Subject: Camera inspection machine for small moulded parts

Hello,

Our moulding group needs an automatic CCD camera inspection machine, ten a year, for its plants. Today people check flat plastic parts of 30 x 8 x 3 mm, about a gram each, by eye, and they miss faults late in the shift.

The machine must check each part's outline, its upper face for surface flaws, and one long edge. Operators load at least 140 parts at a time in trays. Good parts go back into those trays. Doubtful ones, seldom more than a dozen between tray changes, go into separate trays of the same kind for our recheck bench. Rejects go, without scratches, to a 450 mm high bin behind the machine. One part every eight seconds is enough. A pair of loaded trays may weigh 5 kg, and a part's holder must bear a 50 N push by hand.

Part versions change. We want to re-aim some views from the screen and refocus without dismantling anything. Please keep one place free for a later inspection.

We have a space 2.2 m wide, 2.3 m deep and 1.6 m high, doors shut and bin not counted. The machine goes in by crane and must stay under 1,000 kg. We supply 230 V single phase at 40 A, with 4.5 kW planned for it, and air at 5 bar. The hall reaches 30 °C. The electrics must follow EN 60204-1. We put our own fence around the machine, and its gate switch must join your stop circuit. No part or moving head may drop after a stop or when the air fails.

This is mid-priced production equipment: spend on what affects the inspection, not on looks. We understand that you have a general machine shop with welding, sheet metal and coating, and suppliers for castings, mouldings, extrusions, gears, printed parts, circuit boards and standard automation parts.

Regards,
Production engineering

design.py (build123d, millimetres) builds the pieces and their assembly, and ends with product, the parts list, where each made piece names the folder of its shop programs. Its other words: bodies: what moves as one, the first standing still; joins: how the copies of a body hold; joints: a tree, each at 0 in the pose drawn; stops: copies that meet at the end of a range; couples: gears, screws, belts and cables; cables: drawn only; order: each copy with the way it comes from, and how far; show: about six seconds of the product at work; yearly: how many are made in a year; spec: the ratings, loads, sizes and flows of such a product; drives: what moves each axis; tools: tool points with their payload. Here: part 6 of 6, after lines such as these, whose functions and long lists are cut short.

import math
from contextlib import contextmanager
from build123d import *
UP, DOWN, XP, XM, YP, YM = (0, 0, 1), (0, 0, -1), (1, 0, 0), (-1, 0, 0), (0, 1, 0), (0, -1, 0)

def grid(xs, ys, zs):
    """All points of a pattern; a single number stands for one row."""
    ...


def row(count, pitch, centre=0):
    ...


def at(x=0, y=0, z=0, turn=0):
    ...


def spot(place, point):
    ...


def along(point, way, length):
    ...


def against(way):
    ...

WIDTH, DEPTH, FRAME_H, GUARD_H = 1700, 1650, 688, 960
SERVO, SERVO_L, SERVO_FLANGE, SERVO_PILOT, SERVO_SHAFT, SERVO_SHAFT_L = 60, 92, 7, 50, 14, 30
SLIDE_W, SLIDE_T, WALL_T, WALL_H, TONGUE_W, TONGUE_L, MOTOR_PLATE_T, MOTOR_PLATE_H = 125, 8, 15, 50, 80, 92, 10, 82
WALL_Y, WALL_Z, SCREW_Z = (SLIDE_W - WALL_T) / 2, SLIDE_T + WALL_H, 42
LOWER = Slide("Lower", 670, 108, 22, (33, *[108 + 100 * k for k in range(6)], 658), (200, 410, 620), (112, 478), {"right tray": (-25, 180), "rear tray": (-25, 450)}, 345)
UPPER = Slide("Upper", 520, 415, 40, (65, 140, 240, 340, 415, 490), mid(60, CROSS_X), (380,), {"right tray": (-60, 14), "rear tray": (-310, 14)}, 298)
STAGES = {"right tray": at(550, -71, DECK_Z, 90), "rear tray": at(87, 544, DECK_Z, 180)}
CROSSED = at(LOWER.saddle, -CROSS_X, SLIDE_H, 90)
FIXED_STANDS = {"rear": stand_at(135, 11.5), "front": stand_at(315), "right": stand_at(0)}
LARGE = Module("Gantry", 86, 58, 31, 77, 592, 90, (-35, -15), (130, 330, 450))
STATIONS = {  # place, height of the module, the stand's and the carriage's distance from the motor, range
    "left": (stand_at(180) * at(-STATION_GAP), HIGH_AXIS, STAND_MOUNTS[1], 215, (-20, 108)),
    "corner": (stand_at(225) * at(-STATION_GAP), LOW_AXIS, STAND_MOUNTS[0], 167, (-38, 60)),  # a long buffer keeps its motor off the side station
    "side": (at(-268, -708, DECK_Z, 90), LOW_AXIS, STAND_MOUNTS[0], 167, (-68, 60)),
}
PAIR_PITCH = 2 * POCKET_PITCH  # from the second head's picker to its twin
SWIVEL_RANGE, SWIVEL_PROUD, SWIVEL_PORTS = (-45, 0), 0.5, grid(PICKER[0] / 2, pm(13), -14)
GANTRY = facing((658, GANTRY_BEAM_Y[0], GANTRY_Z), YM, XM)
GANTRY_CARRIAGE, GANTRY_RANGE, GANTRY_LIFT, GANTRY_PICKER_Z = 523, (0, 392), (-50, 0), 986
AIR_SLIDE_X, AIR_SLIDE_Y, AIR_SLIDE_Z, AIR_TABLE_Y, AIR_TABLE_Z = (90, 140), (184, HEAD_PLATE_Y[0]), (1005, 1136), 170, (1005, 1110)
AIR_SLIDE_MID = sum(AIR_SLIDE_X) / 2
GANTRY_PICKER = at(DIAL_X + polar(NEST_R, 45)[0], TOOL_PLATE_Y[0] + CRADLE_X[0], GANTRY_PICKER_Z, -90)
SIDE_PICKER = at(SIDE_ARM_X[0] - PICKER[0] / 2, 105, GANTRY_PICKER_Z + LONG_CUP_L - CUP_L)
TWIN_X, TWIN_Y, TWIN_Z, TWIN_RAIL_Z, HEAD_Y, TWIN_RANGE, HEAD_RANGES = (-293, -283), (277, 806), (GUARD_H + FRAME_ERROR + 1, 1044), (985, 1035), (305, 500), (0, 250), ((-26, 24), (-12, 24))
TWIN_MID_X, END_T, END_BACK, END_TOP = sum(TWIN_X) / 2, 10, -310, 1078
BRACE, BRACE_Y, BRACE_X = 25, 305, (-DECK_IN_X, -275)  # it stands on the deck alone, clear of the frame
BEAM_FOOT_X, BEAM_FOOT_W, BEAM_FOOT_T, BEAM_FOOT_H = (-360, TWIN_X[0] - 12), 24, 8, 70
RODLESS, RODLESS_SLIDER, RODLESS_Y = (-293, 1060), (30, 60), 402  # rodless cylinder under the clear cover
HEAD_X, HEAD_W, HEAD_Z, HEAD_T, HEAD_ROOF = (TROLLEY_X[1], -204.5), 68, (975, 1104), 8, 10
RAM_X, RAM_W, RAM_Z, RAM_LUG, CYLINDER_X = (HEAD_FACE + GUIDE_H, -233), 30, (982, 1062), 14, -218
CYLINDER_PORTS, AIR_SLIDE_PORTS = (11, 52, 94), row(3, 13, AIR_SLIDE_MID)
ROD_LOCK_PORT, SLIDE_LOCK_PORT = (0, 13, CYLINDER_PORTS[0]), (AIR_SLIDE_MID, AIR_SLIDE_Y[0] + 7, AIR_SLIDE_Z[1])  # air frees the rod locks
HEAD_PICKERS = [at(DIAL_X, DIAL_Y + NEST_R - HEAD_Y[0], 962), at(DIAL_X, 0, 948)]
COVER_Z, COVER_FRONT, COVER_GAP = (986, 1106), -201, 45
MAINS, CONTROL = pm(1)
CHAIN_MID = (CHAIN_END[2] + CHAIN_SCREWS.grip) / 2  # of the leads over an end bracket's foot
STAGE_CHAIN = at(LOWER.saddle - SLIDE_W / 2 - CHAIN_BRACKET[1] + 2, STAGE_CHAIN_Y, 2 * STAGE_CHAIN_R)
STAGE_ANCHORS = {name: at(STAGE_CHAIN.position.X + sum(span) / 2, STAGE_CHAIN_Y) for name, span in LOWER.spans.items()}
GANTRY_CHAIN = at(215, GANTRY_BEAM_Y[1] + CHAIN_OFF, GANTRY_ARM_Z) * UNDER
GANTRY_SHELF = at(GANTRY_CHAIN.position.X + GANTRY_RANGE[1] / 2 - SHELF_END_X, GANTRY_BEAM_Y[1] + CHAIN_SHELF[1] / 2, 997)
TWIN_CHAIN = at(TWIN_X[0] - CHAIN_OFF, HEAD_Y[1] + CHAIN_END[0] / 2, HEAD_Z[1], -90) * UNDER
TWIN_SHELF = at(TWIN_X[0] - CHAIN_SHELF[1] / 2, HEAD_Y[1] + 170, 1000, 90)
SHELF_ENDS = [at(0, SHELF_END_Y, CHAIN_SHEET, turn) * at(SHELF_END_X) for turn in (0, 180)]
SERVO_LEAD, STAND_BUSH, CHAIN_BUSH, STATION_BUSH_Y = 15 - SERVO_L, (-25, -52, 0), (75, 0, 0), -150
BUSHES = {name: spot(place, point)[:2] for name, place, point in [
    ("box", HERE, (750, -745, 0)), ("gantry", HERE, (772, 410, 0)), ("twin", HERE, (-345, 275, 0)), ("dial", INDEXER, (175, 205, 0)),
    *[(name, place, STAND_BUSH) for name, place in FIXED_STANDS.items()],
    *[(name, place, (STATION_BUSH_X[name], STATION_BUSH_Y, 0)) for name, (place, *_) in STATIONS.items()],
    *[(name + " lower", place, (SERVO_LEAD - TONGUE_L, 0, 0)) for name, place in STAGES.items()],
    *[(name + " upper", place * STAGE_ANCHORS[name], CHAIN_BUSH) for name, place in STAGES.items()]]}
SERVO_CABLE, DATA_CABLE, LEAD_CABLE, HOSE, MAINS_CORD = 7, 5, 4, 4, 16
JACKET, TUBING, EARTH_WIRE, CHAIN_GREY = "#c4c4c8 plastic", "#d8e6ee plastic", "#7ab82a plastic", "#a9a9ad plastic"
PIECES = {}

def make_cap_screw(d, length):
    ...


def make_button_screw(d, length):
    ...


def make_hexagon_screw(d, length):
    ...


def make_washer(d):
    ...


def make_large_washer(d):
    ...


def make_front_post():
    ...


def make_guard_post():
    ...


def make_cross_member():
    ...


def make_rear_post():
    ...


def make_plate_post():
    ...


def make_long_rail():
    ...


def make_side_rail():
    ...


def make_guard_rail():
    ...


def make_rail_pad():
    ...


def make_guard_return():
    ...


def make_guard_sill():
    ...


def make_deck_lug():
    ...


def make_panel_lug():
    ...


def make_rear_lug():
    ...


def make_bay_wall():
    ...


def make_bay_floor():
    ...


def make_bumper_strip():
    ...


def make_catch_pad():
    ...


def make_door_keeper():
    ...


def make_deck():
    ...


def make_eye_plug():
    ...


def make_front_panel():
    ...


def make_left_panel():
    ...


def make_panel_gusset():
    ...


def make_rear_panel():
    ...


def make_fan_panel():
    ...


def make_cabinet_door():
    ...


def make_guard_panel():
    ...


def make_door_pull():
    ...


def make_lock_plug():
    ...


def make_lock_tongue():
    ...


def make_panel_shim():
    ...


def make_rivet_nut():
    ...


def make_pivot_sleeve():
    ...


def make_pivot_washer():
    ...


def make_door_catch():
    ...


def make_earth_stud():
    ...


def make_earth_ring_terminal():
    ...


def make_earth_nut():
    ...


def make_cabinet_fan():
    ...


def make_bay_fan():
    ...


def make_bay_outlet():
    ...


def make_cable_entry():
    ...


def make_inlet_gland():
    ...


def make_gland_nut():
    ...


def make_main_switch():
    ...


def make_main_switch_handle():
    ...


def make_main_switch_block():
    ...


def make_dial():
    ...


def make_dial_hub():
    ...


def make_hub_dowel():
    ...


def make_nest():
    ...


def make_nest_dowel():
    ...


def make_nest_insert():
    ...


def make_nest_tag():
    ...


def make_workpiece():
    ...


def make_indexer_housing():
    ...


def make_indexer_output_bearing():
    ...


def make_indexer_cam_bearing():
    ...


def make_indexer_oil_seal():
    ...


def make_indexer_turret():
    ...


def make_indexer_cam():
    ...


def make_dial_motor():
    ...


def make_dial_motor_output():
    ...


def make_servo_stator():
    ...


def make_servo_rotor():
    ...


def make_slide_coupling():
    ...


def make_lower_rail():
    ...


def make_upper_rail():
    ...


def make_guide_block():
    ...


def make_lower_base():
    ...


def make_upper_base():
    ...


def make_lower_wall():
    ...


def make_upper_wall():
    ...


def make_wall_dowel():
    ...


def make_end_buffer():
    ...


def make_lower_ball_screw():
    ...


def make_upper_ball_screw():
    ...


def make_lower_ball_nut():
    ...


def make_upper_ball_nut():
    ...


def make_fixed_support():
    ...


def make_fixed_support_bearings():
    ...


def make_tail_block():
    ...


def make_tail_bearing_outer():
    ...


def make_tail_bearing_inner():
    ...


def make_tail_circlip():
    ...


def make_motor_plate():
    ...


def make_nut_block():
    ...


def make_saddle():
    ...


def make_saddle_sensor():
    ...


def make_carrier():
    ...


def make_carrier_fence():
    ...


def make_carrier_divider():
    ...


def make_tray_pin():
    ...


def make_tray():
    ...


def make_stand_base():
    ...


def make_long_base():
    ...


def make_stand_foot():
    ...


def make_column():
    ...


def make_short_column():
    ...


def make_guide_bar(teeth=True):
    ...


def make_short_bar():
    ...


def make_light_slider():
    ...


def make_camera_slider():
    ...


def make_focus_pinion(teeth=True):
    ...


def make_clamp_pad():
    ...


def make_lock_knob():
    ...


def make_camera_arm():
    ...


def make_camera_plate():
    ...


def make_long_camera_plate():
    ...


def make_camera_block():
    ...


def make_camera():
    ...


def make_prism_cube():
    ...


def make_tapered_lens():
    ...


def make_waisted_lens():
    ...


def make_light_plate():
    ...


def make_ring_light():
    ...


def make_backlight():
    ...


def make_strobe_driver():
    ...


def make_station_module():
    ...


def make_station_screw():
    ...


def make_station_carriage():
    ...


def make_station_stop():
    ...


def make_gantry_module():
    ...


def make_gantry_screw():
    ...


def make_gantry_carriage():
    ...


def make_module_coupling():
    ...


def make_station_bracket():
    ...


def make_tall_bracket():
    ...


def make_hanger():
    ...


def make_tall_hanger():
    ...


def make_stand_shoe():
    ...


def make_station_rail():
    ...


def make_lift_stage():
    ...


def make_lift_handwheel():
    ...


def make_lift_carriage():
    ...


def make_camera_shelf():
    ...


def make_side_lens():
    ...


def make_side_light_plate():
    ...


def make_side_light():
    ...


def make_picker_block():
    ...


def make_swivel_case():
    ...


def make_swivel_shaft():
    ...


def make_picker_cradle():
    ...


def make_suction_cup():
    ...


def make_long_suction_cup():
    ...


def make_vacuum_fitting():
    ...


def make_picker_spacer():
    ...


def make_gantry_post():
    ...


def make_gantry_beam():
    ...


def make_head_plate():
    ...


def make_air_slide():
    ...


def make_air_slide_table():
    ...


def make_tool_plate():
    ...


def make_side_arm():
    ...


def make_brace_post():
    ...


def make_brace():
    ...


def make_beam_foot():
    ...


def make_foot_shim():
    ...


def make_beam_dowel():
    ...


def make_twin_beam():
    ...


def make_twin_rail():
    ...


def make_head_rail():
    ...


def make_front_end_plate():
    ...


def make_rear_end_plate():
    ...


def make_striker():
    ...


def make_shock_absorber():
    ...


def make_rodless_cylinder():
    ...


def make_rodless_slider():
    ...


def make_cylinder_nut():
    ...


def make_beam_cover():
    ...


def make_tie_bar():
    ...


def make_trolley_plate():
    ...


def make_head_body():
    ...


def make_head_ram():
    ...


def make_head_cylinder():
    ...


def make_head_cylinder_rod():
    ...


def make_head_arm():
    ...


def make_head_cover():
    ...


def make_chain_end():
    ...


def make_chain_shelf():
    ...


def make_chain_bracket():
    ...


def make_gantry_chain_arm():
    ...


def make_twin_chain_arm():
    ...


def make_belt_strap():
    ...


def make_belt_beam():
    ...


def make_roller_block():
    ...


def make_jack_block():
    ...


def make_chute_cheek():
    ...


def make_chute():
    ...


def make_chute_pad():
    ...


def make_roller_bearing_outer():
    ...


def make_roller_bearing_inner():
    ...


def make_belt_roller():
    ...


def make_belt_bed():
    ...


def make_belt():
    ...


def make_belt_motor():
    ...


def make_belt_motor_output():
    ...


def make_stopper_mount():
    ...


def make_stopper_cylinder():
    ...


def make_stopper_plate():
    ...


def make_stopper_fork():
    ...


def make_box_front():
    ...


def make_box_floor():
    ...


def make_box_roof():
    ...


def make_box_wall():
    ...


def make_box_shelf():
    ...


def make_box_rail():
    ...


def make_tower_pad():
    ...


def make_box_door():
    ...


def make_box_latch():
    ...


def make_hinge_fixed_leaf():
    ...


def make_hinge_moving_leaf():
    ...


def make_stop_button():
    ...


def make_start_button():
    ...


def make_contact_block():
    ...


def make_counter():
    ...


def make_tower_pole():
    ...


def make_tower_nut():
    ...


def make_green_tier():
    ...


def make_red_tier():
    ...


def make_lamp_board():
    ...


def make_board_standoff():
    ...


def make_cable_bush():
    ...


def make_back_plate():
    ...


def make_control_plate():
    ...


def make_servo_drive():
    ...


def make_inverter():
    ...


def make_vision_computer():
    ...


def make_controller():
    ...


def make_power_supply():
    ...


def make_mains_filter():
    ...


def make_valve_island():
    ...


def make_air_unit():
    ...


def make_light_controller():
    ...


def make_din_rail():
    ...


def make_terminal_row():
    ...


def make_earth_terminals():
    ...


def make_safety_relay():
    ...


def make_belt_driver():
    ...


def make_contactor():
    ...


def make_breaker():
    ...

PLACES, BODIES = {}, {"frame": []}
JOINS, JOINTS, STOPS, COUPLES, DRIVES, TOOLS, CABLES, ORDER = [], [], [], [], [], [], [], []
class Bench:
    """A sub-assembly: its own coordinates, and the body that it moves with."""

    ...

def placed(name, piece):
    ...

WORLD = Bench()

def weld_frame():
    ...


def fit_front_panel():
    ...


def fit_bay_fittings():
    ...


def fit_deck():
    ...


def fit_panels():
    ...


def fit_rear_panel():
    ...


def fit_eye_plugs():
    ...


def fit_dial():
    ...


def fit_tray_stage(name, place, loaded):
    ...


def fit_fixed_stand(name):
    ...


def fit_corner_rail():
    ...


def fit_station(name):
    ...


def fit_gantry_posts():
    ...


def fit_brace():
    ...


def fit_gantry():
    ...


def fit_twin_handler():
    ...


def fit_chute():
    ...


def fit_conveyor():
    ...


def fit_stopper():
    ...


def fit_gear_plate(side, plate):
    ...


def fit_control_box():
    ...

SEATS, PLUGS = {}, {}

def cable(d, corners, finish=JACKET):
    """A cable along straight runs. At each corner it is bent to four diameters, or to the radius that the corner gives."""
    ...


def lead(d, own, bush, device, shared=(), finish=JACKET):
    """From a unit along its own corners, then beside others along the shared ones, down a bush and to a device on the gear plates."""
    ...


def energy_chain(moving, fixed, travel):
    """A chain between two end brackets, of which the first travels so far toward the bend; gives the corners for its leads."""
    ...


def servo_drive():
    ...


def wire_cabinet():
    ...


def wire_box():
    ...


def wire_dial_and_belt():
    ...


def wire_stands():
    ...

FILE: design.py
def wire_trays():
    out = WALL_Y + 16
    for name, place in STAGES.items():
        b, x = WORLD.on(place), SERVO_LEAD - TONGUE_L
        lead(SERVO_CABLE, b.corners((x, 0, SCREW_Z - SERVO / 2)), name + " lower", servo_drive())
        for k, sensor in enumerate(sorted(LOWER.sensed(name))):
            lead(LEAD_CABLE, b.corners((sensor, out + 4 * k, 50), (sensor, out + 4 * k, 5), (x, out + 4 * k, 5)), name + " lower", ("Controller",))
        saddle = Bench(place, name + " lower")
        b, end = saddle.on(CROSSED), saddle.on(STAGE_CHAIN)
        chain = energy_chain(end, WORLD.on(place * STAGE_ANCHORS[name]), against(LOWER.spans[name]))
        mouth, _, z = spot(CROSSED.inverse() * STAGE_CHAIN, (0, 0, CHAIN_MID))
        SEATS[name + " upper"] = place.orientation.Z  # on the side of the bush that is away from the chain
        lead(SERVO_CABLE, b.corners((x, 0, SCREW_Z - SERVO / 2), (x, 0, -20), (x + 60, out, -20), (40, out, z), (mouth, out, z)), name + " upper", servo_drive(), chain)
        for k, sensor in enumerate(UPPER.sensed(name)):
            y = out + 4 * k
            lead(LEAD_CABLE, b.corners((sensor, y, 50), (sensor, y, 30), (mouth + 70, y, 30), (mouth + 35, y, z), (mouth, y, z)), name + " upper", ("Controller",), chain)


def wire_gantry():
    behind = GANTRY_CHAIN.position.Y
    x, y, z = spot(GANTRY, (SERVO_LEAD, 0, LARGE.axis))
    low, back = z - 70, BUSHES["gantry"][1]
    lead(SERVO_CABLE, WORLD.corners((x, y, z - SERVO / 2), (x, y, low), (x, back - 50, low)), "gantry", servo_drive())
    groove = spot(GANTRY, (LARGE.coupler + 20, LARGE.width / 2, LARGE.high / 3))
    lead(LEAD_CABLE, WORLD.corners(groove, (*groove[:2], low), (x - 8, groove[1], low), (x - 8, back - 50, low)), "gantry", ("Controller",))
    head, lift, top = Bench(body="gantry"), Bench(body="gantry lift"), AIR_SLIDE_Z[1]
    end, anchor = head.on(GANTRY_CHAIN), WORLD.on(GANTRY_SHELF * SHELF_ENDS[0])
    chain = [*head.corners((AIR_SLIDE_MID, AIR_SLIDE_Y[1] + 25, top + 12)), *end.corners((75, 0, -35), (75, 0, CHAIN_MID)), *energy_chain(end, anchor, against(GANTRY_RANGE))]
    chain += WORLD.corners((x - 20, behind, chain[-1][1][2]))
    for port in [*grid(AIR_SLIDE_PORTS, AIR_SLIDE_Y[0] + 18, top), SLIDE_LOCK_PORT]:
        lead(HOSE, head.corners(along(port, UP, 10), along(port, UP, 28 + 8 * (port == SLIDE_LOCK_PORT))), "gantry", ("Valve island",), chain, TUBING)
    lead(LEAD_CABLE, head.corners((AIR_SLIDE_X[0] + 1, AIR_SLIDE_Y[0] + 23, top - 5), (AIR_SLIDE_X[0] + 1, AIR_SLIDE_Y[0] + 23, top + 16)), "gantry", ("Controller",), chain)
    starts = [lift.on(picker).corners((0, 0, 4), (0, 0, 55)) for picker in (SIDE_PICKER, GANTRY_PICKER)]
    starts += [lift.on(GANTRY_PICKER).corners(along(p, XM, 3), along(p, XP, 22), (p[0] + 22, p[1], 65)) for p in SWIVEL_PORTS]
    for start, x in zip(starts, (AIR_SLIDE_X[1] + 8, *row(3, 5, AIR_SLIDE_X[0] - 12))):
        own = [*start, *lift.corners((x, AIR_TABLE_Y - 16, 1090), (x, AIR_TABLE_Y - 16, top + 40)), *head.corners((x, AIR_SLIDE_Y[1] - 10, top + 40))]  # the arch follows the lift
        lead(HOSE, own, "gantry", ("Valve island",), chain, TUBING)


def wire_twin_handler():
    x, trolley, over = BUSHES["twin"][0], Bench(body="twin handler"), END_TOP + 20
    end, anchor = trolley.on(TWIN_CHAIN), WORLD.on(TWIN_SHELF * SHELF_ENDS[1])
    chain = [*end.corners((85, 0, CHAIN_MID)), *energy_chain(end, anchor, TWIN_RANGE), *anchor.corners((220, 0, CHAIN_MID))]
    heads = [trolley.on(at(CYLINDER_X, y, HEAD_Z[1])) for y in HEAD_Y]
    for k, (y, head) in enumerate(zip(HEAD_Y, heads)):
        lift, inward = Bench(at(y=y), f"head {k + 1} lift"), 35 - 70 * k
        for z in CYLINDER_PORTS:
            lead(HOSE, head.corners((-25, 0, z), (-44 - z / 9, 0, z), (-44 - z / 9, inward, 14)), "twin", ("Valve island",), chain, TUBING)
        lead(LEAD_CABLE, head.corners((0, -17, 27), (0, -17, 10), (-55, -17, 10)), "twin", ("Controller",), chain)
        for offset in (0, PAIR_PITCH)[: k + 1]:
            picker, past = lift.on(HEAD_PICKERS[k]), -HEAD_W / 2 - 9 - 5 * bool(offset)
            own = [*picker.corners((offset, 0, 4), (offset, 0, 40 if k else 58)), *lift.corners((COVER_FRONT + 8, past, HEAD_Z[0] + 30)), *trolley.corners((HEAD_X[0] + 22, y + past, 1040), (HEAD_X[0] + 14, y + past, over), (END_BACK + 25, y + past, over))]
            lead(HOSE, own, "twin", ("Valve island",), chain, TUBING)
    port, z = along(ROD_LOCK_PORT, YP, 9), ROD_LOCK_PORT[2]  # one hose frees both rod locks; it is teed at the first head's port
    cable(HOSE, [*heads[0].corners(port, (0, 60, z), (30, 100, z)), *heads[1].corners((30, 42, z), (0, 42, z), port)], TUBING)
    lead(HOSE, heads[0].corners(port, (0, 50, z)), "twin", ("Valve island",), chain, TUBING)
    z, back, (_, y) = RODLESS[1], BEAM_FOOT_X[0] - 12, BUSHES["twin"]
    front, rear, switch = TWIN_Y[0] - END_T - 7, TWIN_Y[1] + END_T + 7, (RODLESS[0] - 7, BRACE_Y + 40)
    lead(HOSE, WORLD.corners((RODLESS[0], front, z), (RODLESS[0], front - 16, z), (x, front - 16, z - 30), (x, y, GUARD_H)), "twin", ("Valve island",), finish=TUBING)
    lead(LEAD_CABLE, WORLD.corners((*switch, z - 6), (*switch, z - 35), (x + 15, switch[1] - 15, z - 55)), "twin", ("Controller",))
    lead(HOSE, WORLD.corners((RODLESS[0], rear, z), (RODLESS[0], rear + 16, z), (back, rear + 16, z - 60), (back, BRACE_Y + 60, z - 60)), "twin", ("Valve island",), finish=TUBING)


def assemble():
    weld_frame()
    fit_front_panel()
    fit_bay_fittings()
    fit_gear_plate(MAINS, "Back plate")
    fit_gear_plate(CONTROL, "Control plate")
    fit_deck()
    fit_gantry_posts()
    fit_dial()
    fit_control_box()
    for name in FIXED_STANDS:
        fit_fixed_stand(name)
    for name in STATIONS:
        fit_station(name)
    fit_corner_rail()
    for name, place in STAGES.items():
        fit_tray_stage(name, place, name == "rear tray")
    fit_brace()
    fit_twin_handler()
    fit_gantry()
    fit_chute()
    fit_conveyor()
    fit_rear_panel()
    fit_stopper()
    fit_panels()
    fit_eye_plugs()
    wire_cabinet()
    wire_box()
    wire_dial_and_belt()
    wire_stands()
    wire_trays()
    wire_gantry()
    wire_twin_handler()


assemble()

if __name__ == "__main__":
    assembly = Compound(children=[
        *placed("Rear post", make_rear_post()),  # Rear post
        *placed("Side rail", make_side_rail()),  # Side rail
        *placed("Front post", make_front_post()),  # Front post
        *placed("Guard post", make_guard_post()),  # Guard post
        *placed("Guard sill", make_guard_sill()),  # Guard sill
        *placed("Guard return", make_guard_return()),  # Guard return
        *placed("Catch pad", make_catch_pad()),  # Catch pad
        *placed("Long rail", make_long_rail()),  # Long rail
        *placed("Guard rail", make_guard_rail()),  # Guard rail
        *placed("Cross member", make_cross_member()),  # Cross member
        *placed("Plate post", make_plate_post()),  # Plate post
        *placed("Bay wall", make_bay_wall()),  # Bay wall
        *placed("Bay floor", make_bay_floor()),  # Bay floor
        *placed("Panel lug", make_panel_lug()),  # Panel lug
        *placed("Rear lug", make_rear_lug()),  # Rear lug
        *placed("Deck lug", make_deck_lug()),  # Deck lug
        *placed("Rail pad", make_rail_pad()),  # Rail pad
        *placed("Bumper strip", make_bumper_strip()),  # Bumper strip
        *placed("Belt strap", make_belt_strap()),  # Belt strap
        *placed("Earth stud", make_earth_stud()),  # Earth stud
        *placed("Earth ring terminal", make_earth_ring_terminal()),  # Earth ring terminal
        *placed("Washer M5", make_washer(5)),  # Washer M5
        *placed("Earth nut", make_earth_nut()),  # Earth nut
        *placed("Rivet nut", make_rivet_nut()),  # Rivet nut
        *placed("Front panel", make_front_panel()),  # Front panel
        *placed("Panel shim", make_panel_shim()),  # Panel shim
        *placed("Bay fan", make_bay_fan()),  # Bay fan

        *placed("Bay outlet", make_bay_outlet()),  # Bay outlet
        *placed("Cable entry", make_cable_entry()),  # Cable entry
        *placed("Back plate", make_back_plate()),  # Back plate
        *placed("Din rail", make_din_rail()),  # Din rail
        *placed("Main breaker", make_breaker()),  # Main breaker
        *placed("Supply breaker", make_breaker()),  # Supply breaker
        *placed("Contactor", make_contactor()),  # Contactor
        *placed("Drive breaker", make_breaker()),  # Drive breaker
        *placed("Earth terminals", make_earth_terminals()),  # Earth terminals
        *placed("Servo drive", make_servo_drive()),  # Servo drive
        *placed("Inverter", make_inverter()),  # Inverter
        *placed("Power supply", make_power_supply()),  # Power supply
        *placed("Mains filter", make_mains_filter()),  # Mains filter
        *placed("Control plate", make_control_plate()),  # Control plate
        *placed("Terminal row", make_terminal_row()),  # Terminal row
        *placed("Safety relay", make_safety_relay()),  # Safety relay
        *placed("Belt driver", make_belt_driver()),  # Belt driver
        *placed("Vision computer", make_vision_computer()),  # Vision computer
        *placed("Controller", make_controller()),  # Controller
        *placed("Valve island", make_valve_island()),  # Valve island
        *placed("Air unit", make_air_unit()),  # Air unit
        *placed("Deck", make_deck()),  # Deck
        *placed("Large washer M8", make_large_washer(8)),  # Large washer M8
        *placed("Cable bush", make_cable_bush()),  # Cable bush
        *placed("Eye plug", make_eye_plug()),  # Eye plug
        *placed("Gantry post", make_gantry_post()),  # Gantry post
        *placed("Indexer dowel", make_hub_dowel()),  # Indexer dowel
        *placed("Indexer housing", make_indexer_housing()),  # Indexer housing
        *placed("Indexer output bearing", make_indexer_output_bearing()),  # Indexer output bearing
        *placed("Indexer oil seal", make_indexer_oil_seal()),  # Indexer oil seal
        *placed("Indexer cam bearing", make_indexer_cam_bearing()),  # Indexer cam bearing
        *placed("Indexer turret", make_indexer_turret()),  # Indexer turret
        *placed("Indexer cam", make_indexer_cam()),  # Indexer cam
        *placed("Dial motor", make_dial_motor()),  # Dial motor
        *placed("Dial motor output", make_dial_motor_output()),  # Dial motor output
        *placed("Dial hub", make_dial_hub()),  # Dial hub
        *placed("Hub dowel", make_hub_dowel()),  # Hub dowel
        *placed("Dial", make_dial()),  # Dial
        *placed("Nest", make_nest()),  # Nest
        *placed("Nest dowel", make_nest_dowel()),  # Nest dowel
        *placed("Nest insert", make_nest_insert()),  # Nest insert
        *placed("Workpiece", make_workpiece()),  # Workpiece
        *placed("Nest tag", make_nest_tag()),  # Nest tag
        *placed("Box floor", make_box_floor()),  # Box floor
        *placed("Box wall", make_box_wall()),  # Box wall
        *placed("Box shelf", make_box_shelf()),  # Box shelf
        *placed("Box rail", make_box_rail()),  # Box rail
        *placed("Tower pad", make_tower_pad()),  # Tower pad
        *placed("Box roof", make_box_roof()),  # Box roof
        *placed("Box front", make_box_front()),  # Box front
        *placed("Board standoff", make_board_standoff()),  # Board standoff
        *placed("Lamp board", make_lamp_board()),  # Lamp board
        *placed("Light controller", make_light_controller()),  # Light controller
        *placed("Stop button", make_stop_button()),  # Stop button
        *placed("Contact block", make_contact_block()),  # Contact block
        *placed("Start button", make_start_button()),  # Start button
        *placed("Halt button", make_start_button()),  # Halt button
        *placed("Counter", make_counter()),  # Counter
        *placed("Tower pole", make_tower_pole()),  # Tower pole
        *placed("Green tier", make_green_tier()),  # Green tier
        *placed("Yellow tier", make_green_tier()),  # Yellow tier
        *placed("Red tier", make_red_tier()),  # Red tier
        *placed("Tower nut", make_tower_nut()),  # Tower nut
        *placed("Door catch", make_door_catch()),  # Door catch
        *placed("Box door", make_box_door()),  # Box door
        *placed("Door keeper", make_door_keeper()),  # Door keeper
        *placed("Hinge fixed leaf", make_hinge_fixed_leaf()),  # Hinge fixed leaf
        *placed("Hinge moving leaf", make_hinge_moving_leaf()),  # Hinge moving leaf
        *placed("Box latch", make_box_latch()),  # Box latch
        *placed("Stand base", make_stand_base()),  # Stand base
        *placed("Stand foot", make_stand_foot()),  # Stand foot
        *placed("Column", make_column()),  # Column
        *placed("Guide bar", make_guide_bar()),  # Guide bar
        *placed("Light slider", make_light_slider()),  # Light slider
        *placed("Light plate", make_light_plate()),  # Light plate
        *placed("Backlight", make_backlight()),  # Backlight
        *placed("Clamp pad", make_clamp_pad()),  # Clamp pad
        *placed("Lock knob", make_lock_knob()),  # Lock knob
        *placed("Washer M4", make_washer(4)),  # Washer M4
        *placed("Ring light", make_ring_light()),  # Ring light
        *placed("Camera slider", make_camera_slider()),  # Camera slider
        *placed("Camera arm", make_camera_arm()),  # Camera arm
        *placed("Camera plate", make_camera_plate()),  # Camera plate
        *placed("Camera block", make_camera_block()),  # Camera block
        *placed("Camera", make_camera()),  # Camera
        *placed("Tapered lens", make_tapered_lens()),  # Tapered lens
        *placed("Focus pinion", make_focus_pinion()),  # Focus pinion
        *placed("Long camera plate", make_long_camera_plate()),  # Long camera plate
        *placed("Waisted lens", make_waisted_lens()),  # Waisted lens
        *placed("Prism cube", make_prism_cube()),  # Prism cube
        *placed("Strobe driver", make_strobe_driver()),  # Strobe driver
        *placed("Station module", make_station_module()),  # Station module
        *placed("Station screw", make_station_screw()),  # Station screw
        *placed("Station carriage", make_station_carriage()),  # Station carriage
        *placed("Module coupling", make_module_coupling()),  # Module coupling
        *placed("Servo stator", make_servo_stator()),  # Servo stator
        *placed("Servo rotor", make_servo_rotor()),  # Servo rotor
        *placed("Tall hanger", make_tall_hanger()),  # Tall hanger
        *placed("Tall bracket", make_tall_bracket()),  # Tall bracket
        *placed("Stand shoe", make_stand_shoe()),  # Stand shoe
        *placed("Station rail", make_station_rail()),  # Station rail
        *placed("Guide block", make_guide_block()),  # Guide block
        *placed("Station stop", make_station_stop()),  # Station stop
        *placed("Hanger", make_hanger()),  # Hanger
        *placed("Corner bracket", make_station_bracket()),  # Corner bracket
        *placed("Short column", make_short_column()),  # Short column
        *placed("Short bar", make_short_bar()),  # Short bar
        *placed("White foot", make_stand_foot()),  # White foot
        *placed("Long base", make_long_base()),  # Long base
        *placed("Station bracket", make_station_bracket()),  # Station bracket
        *placed("Lift stage", make_lift_stage()),  # Lift stage
        *placed("Lift handwheel", make_lift_handwheel()),  # Lift handwheel
        *placed("Lift carriage", make_lift_carriage()),  # Lift carriage
        *placed("White knob", make_lock_knob()),  # White knob
        *placed("Camera shelf", make_camera_shelf()),  # Camera shelf
        *placed("Side lens", make_side_lens()),  # Side lens
        *placed("Side light plate", make_side_light_plate()),  # Side light plate
        *placed("Side light", make_side_light()),  # Side light
        *placed("Lower base", make_lower_base()),  # Lower base
        *placed("Wall dowel", make_wall_dowel()),  # Wall dowel
        *placed("Lower wall", make_lower_wall()),  # Lower wall
        *placed("Lower rail", make_lower_rail()),  # Lower rail
        *placed("Saddle sensor", make_saddle_sensor()),  # Saddle sensor
        *placed("End buffer", make_end_buffer()),  # End buffer
        *placed("Lower ball screw", make_lower_ball_screw()),  # Lower ball screw
        *placed("Lower ball nut", make_lower_ball_nut()),  # Lower ball nut
        *placed("Nut block", make_nut_block()),  # Nut block
        *placed("Fixed support", make_fixed_support()),  # Fixed support
        *placed("Fixed support bearings", make_fixed_support_bearings()),  # Fixed support bearings
        *placed("Tail bearing outer", make_tail_bearing_outer()),  # Tail bearing outer
        *placed("Tail bearing inner", make_tail_bearing_inner()),  # Tail bearing inner
        *placed("Tail circlip", make_tail_circlip()),  # Tail circlip
        *placed("Tail block", make_tail_block()),  # Tail block
        *placed("Slide coupling", make_slide_coupling()),  # Slide coupling
        *placed("Motor plate", make_motor_plate()),  # Motor plate
        *placed("Saddle", make_saddle()),  # Saddle
        *placed("Chain end", make_chain_end()),  # Chain end
        *placed("Chain bracket", make_chain_bracket()),  # Chain bracket
        *placed("Upper base", make_upper_base()),  # Upper base
        *placed("Upper wall", make_upper_wall()),  # Upper wall
        *placed("Upper rail", make_upper_rail()),  # Upper rail
        *placed("Upper ball screw", make_upper_ball_screw()),  # Upper ball screw
        *placed("Upper ball nut", make_upper_ball_nut()),  # Upper ball nut
        *placed("Carrier", make_carrier()),  # Carrier
        *placed("Carrier fence", make_carrier_fence()),  # Carrier fence
        *placed("Carrier divider", make_carrier_divider()),  # Carrier divider
        *placed("Tray pin", make_tray_pin()),  # Tray pin
        *placed("Tray", make_tray()),  # Tray
        *placed("Brace post", make_brace_post()),  # Brace post
        *placed("Brace", make_brace()),  # Brace
        *placed("Twin beam", make_twin_beam()),  # Twin beam
        *placed("Beam dowel", make_beam_dowel()),  # Beam dowel
        *placed("Beam foot", make_beam_foot()),  # Beam foot
        *placed("Foot shim", make_foot_shim()),  # Foot shim
        *placed("Large washer M6", make_large_washer(6)),  # Large washer M6
        *placed("Twin rail", make_twin_rail()),  # Twin rail
        *placed("Front end plate", make_front_end_plate()),  # Front end plate
        *placed("Shock absorber", make_shock_absorber()),  # Shock absorber
        *placed("Rodless cylinder", make_rodless_cylinder()),  # Rodless cylinder
        *placed("Rodless slider", make_rodless_slider()),  # Rodless slider
        *placed("Rear end plate", make_rear_end_plate()),  # Rear end plate
        *placed("Cylinder nut", make_cylinder_nut()),  # Cylinder nut
        *placed("Tie bar", make_tie_bar()),  # Tie bar
        *placed("Trolley plate", make_trolley_plate()),  # Trolley plate
        *placed("Striker", make_striker()),  # Striker
        *placed("Beam cover", make_beam_cover()),  # Beam cover
        *placed("Head body", make_head_body()),  # Head body
        *placed("Head rail", make_head_rail()),  # Head rail
        *placed("Head ram", make_head_ram()),  # Head ram
        *placed("Head cylinder", make_head_cylinder()),  # Head cylinder
        *placed("Head cylinder rod", make_head_cylinder_rod()),  # Head cylinder rod
        *placed("Head arm", make_head_arm()),  # Head arm
        *placed("Pale head cover", make_head_cover()),  # Pale head cover
        *placed("Picker block", make_picker_block()),  # Picker block
        *placed("Vacuum fitting", make_vacuum_fitting()),  # Vacuum fitting
        *placed("Suction cup", make_suction_cup()),  # Suction cup
        *placed("Picker cradle", make_picker_cradle()),  # Picker cradle
        *placed("Head cover", make_head_cover()),  # Head cover
        *placed("Picker spacer", make_picker_spacer()),  # Picker spacer
        *placed("Chain shelf", make_chain_shelf()),  # Chain shelf
        *placed("Twin chain arm", make_twin_chain_arm()),  # Twin chain arm
        *placed("Gantry beam", make_gantry_beam()),  # Gantry beam
        *placed("Gantry module", make_gantry_module()),  # Gantry module
        *placed("Gantry screw", make_gantry_screw()),  # Gantry screw
        *placed("Gantry carriage", make_gantry_carriage()),  # Gantry carriage
        *placed("Head plate", make_head_plate()),  # Head plate
        *placed("Air slide", make_air_slide()),  # Air slide
        *placed("Air slide table", make_air_slide_table()),  # Air slide table
        *placed("Tool plate", make_tool_plate()),  # Tool plate
        *placed("Swivel case", make_swivel_case()),  # Swivel case
        *placed("Swivel shaft", make_swivel_shaft()),  # Swivel shaft
        *placed("Long suction cup", make_long_suction_cup()),  # Long suction cup
        *placed("Side arm", make_side_arm()),  # Side arm
        *placed("Gantry chain arm", make_gantry_chain_arm()),  # Gantry chain arm
        *placed("Chute", make_chute()),  # Chute
        *placed("Chute cheek", make_chute_cheek()),  # Chute cheek
        *placed("Chute pad", make_chute_pad()),  # Chute pad
        *placed("Belt bed", make_belt_bed()),  # Belt bed
        *placed("Belt beam", make_belt_beam()),  # Belt beam
        *placed("Belt roller", make_belt_roller()),  # Belt roller
        *placed("Roller bearing outer", make_roller_bearing_outer()),  # Roller bearing outer
        *placed("Roller bearing inner", make_roller_bearing_inner()),  # Roller bearing inner
        *placed("Roller block", make_roller_block()),  # Roller block
        *placed("Belt", make_belt()),  # Belt
        *placed("Jack block", make_jack_block()),  # Jack block
        *placed("Belt motor", make_belt_motor()),  # Belt motor
        *placed("Belt motor output", make_belt_motor_output()),  # Belt motor output
        *placed("Washer M6", make_washer(6)),  # Washer M6
        *placed("Rear panel", make_rear_panel()),  # Rear panel
        *placed("Stopper mount", make_stopper_mount()),  # Stopper mount
        *placed("Stopper cylinder", make_stopper_cylinder()),  # Stopper cylinder
        *placed("Stopper plate", make_stopper_plate()),  # Stopper plate
        *placed("Stopper fork", make_stopper_fork()),  # Stopper fork
        *placed("Guard panel", make_guard_panel()),  # Guard panel
        *placed("Left panel", make_left_panel()),  # Left panel
        *placed("Panel gusset", make_panel_gusset()),  # Panel gusset
        *placed("Main switch", make_main_switch()),  # Main switch
        *placed("Main switch handle", make_main_switch_handle()),  # Main switch handle
        *placed("Main switch block", make_main_switch_block()),  # Main switch block
        *placed("Inlet gland", make_inlet_gland()),  # Inlet gland
        *placed("Gland nut", make_gland_nut()),  # Gland nut
        *placed("Fan panel", make_fan_panel()),  # Fan panel
        *placed("Cabinet fan", make_cabinet_fan()),  # Cabinet fan
        *placed("Cabinet door", make_cabinet_door()),  # Cabinet door
        *placed("Door pull", make_door_pull()),  # Door pull
        *placed("Lock plug", make_lock_plug()),  # Lock plug
        *placed("Pivot washer", make_pivot_washer()),  # Pivot washer
        *placed("Pivot sleeve", make_pivot_sleeve()),  # Pivot sleeve
        *placed("Lock tongue", make_lock_tongue()),  # Lock tongue
        *placed("Left door", make_cabinet_door()),  # Left door
        *placed("Button screw M3x6", make_button_screw(3, 6)),  # Button screw M3x6
        *placed("Button screw M3x8", make_button_screw(3, 8)),  # Button screw M3x8
        *placed("Button screw M4x6", make_button_screw(4, 6)),  # Button screw M4x6
        *placed("Button screw M4x8", make_button_screw(4, 8)),  # Button screw M4x8
        *placed("Button screw M4x10", make_button_screw(4, 10)),  # Button screw M4x10
        *placed("Button screw M4x16", make_button_screw(4, 16)),  # Button screw M4x16
        *placed("Button screw M5x10", make_button_screw(5, 10)),  # Button screw M5x10
        *placed("Cap screw M3x8", make_cap_screw(3, 8)),  # Cap screw M3x8
        *placed("Cap screw M3x10", make_cap_screw(3, 10)),  # Cap screw M3x10
        *placed("Cap screw M3x12", make_cap_screw(3, 12)),  # Cap screw M3x12
        *placed("Cap screw M3x16", make_cap_screw(3, 16)),  # Cap screw M3x16
        *placed("Cap screw M3x20", make_cap_screw(3, 20)),  # Cap screw M3x20
        *placed("Cap screw M4x8", make_cap_screw(4, 8)),  # Cap screw M4x8
        *placed("Cap screw M4x10", make_cap_screw(4, 10)),  # Cap screw M4x10
        *placed("Cap screw M4x12", make_cap_screw(4, 12)),  # Cap screw M4x12
        *placed("Cap screw M4x16", make_cap_screw(4, 16)),  # Cap screw M4x16
        *placed("Cap screw M4x20", make_cap_screw(4, 20)),  # Cap screw M4x20
        *placed("Cap screw M4x30", make_cap_screw(4, 30)),  # Cap screw M4x30
        *placed("Cap screw M4x40", make_cap_screw(4, 40)),  # Cap screw M4x40
        *placed("Cap screw M4x50", make_cap_screw(4, 50)),  # Cap screw M4x50
        *placed("Cap screw M4x75", make_cap_screw(4, 75)),  # Cap screw M4x75
        *placed("Cap screw M5x10", make_cap_screw(5, 10)),  # Cap screw M5x10
        *placed("Cap screw M5x12", make_cap_screw(5, 12)),  # Cap screw M5x12
        *placed("Cap screw M5x16", make_cap_screw(5, 16)),  # Cap screw M5x16
        *placed("Cap screw M5x20", make_cap_screw(5, 20)),  # Cap screw M5x20
        *placed("Cap screw M5x25", make_cap_screw(5, 25)),  # Cap screw M5x25
        *placed("Cap screw M5x30", make_cap_screw(5, 30)),  # Cap screw M5x30
        *placed("Cap screw M5x35", make_cap_screw(5, 35)),  # Cap screw M5x35
        *placed("Cap screw M5x45", make_cap_screw(5, 45)),  # Cap screw M5x45
        *placed("Cap screw M6x12", make_cap_screw(6, 12)),  # Cap screw M6x12
        *placed("Cap screw M6x16", make_cap_screw(6, 16)),  # Cap screw M6x16
        *placed("Cap screw M6x20", make_cap_screw(6, 20)),  # Cap screw M6x20
        *placed("Cap screw M6x30", make_cap_screw(6, 30)),  # Cap screw M6x30
        *placed("Cap screw M8x20", make_cap_screw(8, 20)),  # Cap screw M8x20
        *placed("Cap screw M8x25", make_cap_screw(8, 25)),  # Cap screw M8x25
        *placed("Cap screw M8x35", make_cap_screw(8, 35)),  # Cap screw M8x35
        *placed("Cap screw M8x50", make_cap_screw(8, 50)),  # Cap screw M8x50
        *placed("Hexagon screw M5x35", make_hexagon_screw(5, 35)),  # Hexagon screw M5x35
    ])

product = {
    "name": "CCD vision inspection machine",
    "yearly": 10,
    "pieces": PIECES,
    "bodies": BODIES,
    "joins": JOINS,
    "joints": JOINTS,
    "stops": STOPS,
    "couples": COUPLES,
    "drives": DRIVES,
    "tools": TOOLS,
    # Rails: 230 V 40 A by a fixed cord, 3 x 10 mm2, to the lockable main switch. From there live and neutral are single cores of 10 mm2 (50 A), through the main breaker, the filter
    #   and both contactors in series to three drive breakers of 16 A, and to the supply breaker. Each drive breaker feeds three converters (11, 8.4 and 8.4 A) in 2 x 2.5 mm2 (23 A).
    #   The supply breaker (2 A) feeds the power supply, which gives 24 V 14.6 A to the fused ways of the terminal row. All at their rated current draw 29.8 A; the breakers'
    #   C curve bears the drives' peaks. Air at 5 bar goes through the air unit to the valve island.
    # Earth: the cord's core goes by the main switch's earth terminal to the earth terminals (24 points, 20 taken). From there a wire of 10 mm2 goes to the earth screw of each
    #   servo drive, the inverter, the filter and the power supply, and to the studs on frame, deck, cabinet panels and doors. Each motor is earthed by its cable's core from that screw.
    #   The guard panels carry nothing live, and the control box holds 24 V only.
    # Eight servos, 2.8 A (peak 8.4 A): a servo drive each, by a 7 mm hybrid cable with earth and encoder, rated for chains at 7.5 diameters. None has a brake; their absolute encoders keep the ranges.
    # Dial motor and its brake: the inverter, 8 mm cable. Dwell switch, eight saddle sensors and the modules' and cylinders' switches: controller inputs, 4 mm cables.
    # Belt motor, 1.7 A (peak 3.3 A): the belt driver, 5 A with its limit set to 3.5 A, 5 mm cable. A way of 5 A feeds it through the safety relay; the controller starts it and reads its fault.
    # Both fans: the 24 V rail, 4 mm cables; the bay's 250 W of losses warm its air by 13 K. Valves and ejectors: the controller, 7 mm cable.
    # Five cameras: PoE ports of the vision computer, 5 mm cables. Nine lights: the light controller, through the terminal row, two-core 4 mm leads.
    # Stop button: both channels of the safety relay. It drops the belt and the dump valve at once: springs close the three rod locks, and check valves keep the cups' vacuum.
    #   Half a second later, when the servos have braked, it takes safe torque off from all nine converters and drops the contactors. The deck is open: the user's fence joins that circuit.
    # Start and halt buttons, counter, tower lamp and lamp board: the controller, 4 and 5 mm cables.
    # The leads of the upper slides and the handlers run in energy chains, tied at both end brackets; other ties and clips are left out
    "cables": CABLES,
    "order": ORDER,
    # Head 1 takes parts from the five nearest columns of the rear trays to the dial, and lays those that have passed back in their pockets.
    # In the same strokes head 2 exchanges inspected parts with those of the far columns, in pairs, so that all 156 pockets are served.
    # The gantry takes only what hasn't passed: rejects go down the padded chute onto the belt, and the few doubtful parts into the 15 pockets of the right trays that it reaches.
    # The dial steps only while all lifts are up, and a lift makes its second stroke only over a tray.
    "show": [
        {"move": {"gantry lift": -25, "head 1 lift": -1, "head 2 lift": 24}, "seconds": 0.4},  # the gantry takes a doubtful part, and head 1 lays a new one
        {"move": {"gantry lift": 0, "head 1 lift": 24}, "seconds": 0.3},
        {"move": {"dial": 45, "gantry": 220, "gantry swivel": -45, "twin handler": 250, "rear tray lower": 237.5, "right tray lower": 130, "right tray upper": -55, "belt": 360}, "seconds": 1.1},
        {"move": {"left traverse": 40, "corner traverse": 30, "side traverse": 30, "rear tray upper": -17, "right tray lower": 27.5, "right tray upper": -20, "gantry": 384.5}, "seconds": 0.7},
        {"move": {"gantry lift": -50, "head 1 lift": -26, "bin stopper": 30}, "seconds": 0.5},  # the doubtful part goes into its tray, and head 1 takes the next part
        {"light": True, "seconds": 0.3},
        {"move": {"gantry lift": 0, "head 1 lift": 24, "left traverse": 0, "corner traverse": 0, "side traverse": 0, "bin stopper": 0}, "seconds": 0.6},
        {"move": {"dial": 90, "gantry": 0, "gantry swivel": 0, "twin handler": 0, "rear tray lower": 0, "rear tray upper": -165, "right tray lower": 0, "right tray upper": 0, "belt": 720}, "seconds": 1.3},
        {"move": {"head 1 lift": 0, "head 2 lift": 0, "rear tray upper": 0}, "seconds": 0.7},
    ],
    "spec": {
        "size": [1900, 2000, 1370], "grams": 850000, "volts": 230, "watts": 4500,
        "loads": [{"on": "Carrier-1", "newtons": 50, "way": DOWN}, {"on": "Carrier-2", "newtons": 50, "way": DOWN}, {"on": "Nest-1", "newtons": 50, "way": DOWN}],
    },
}
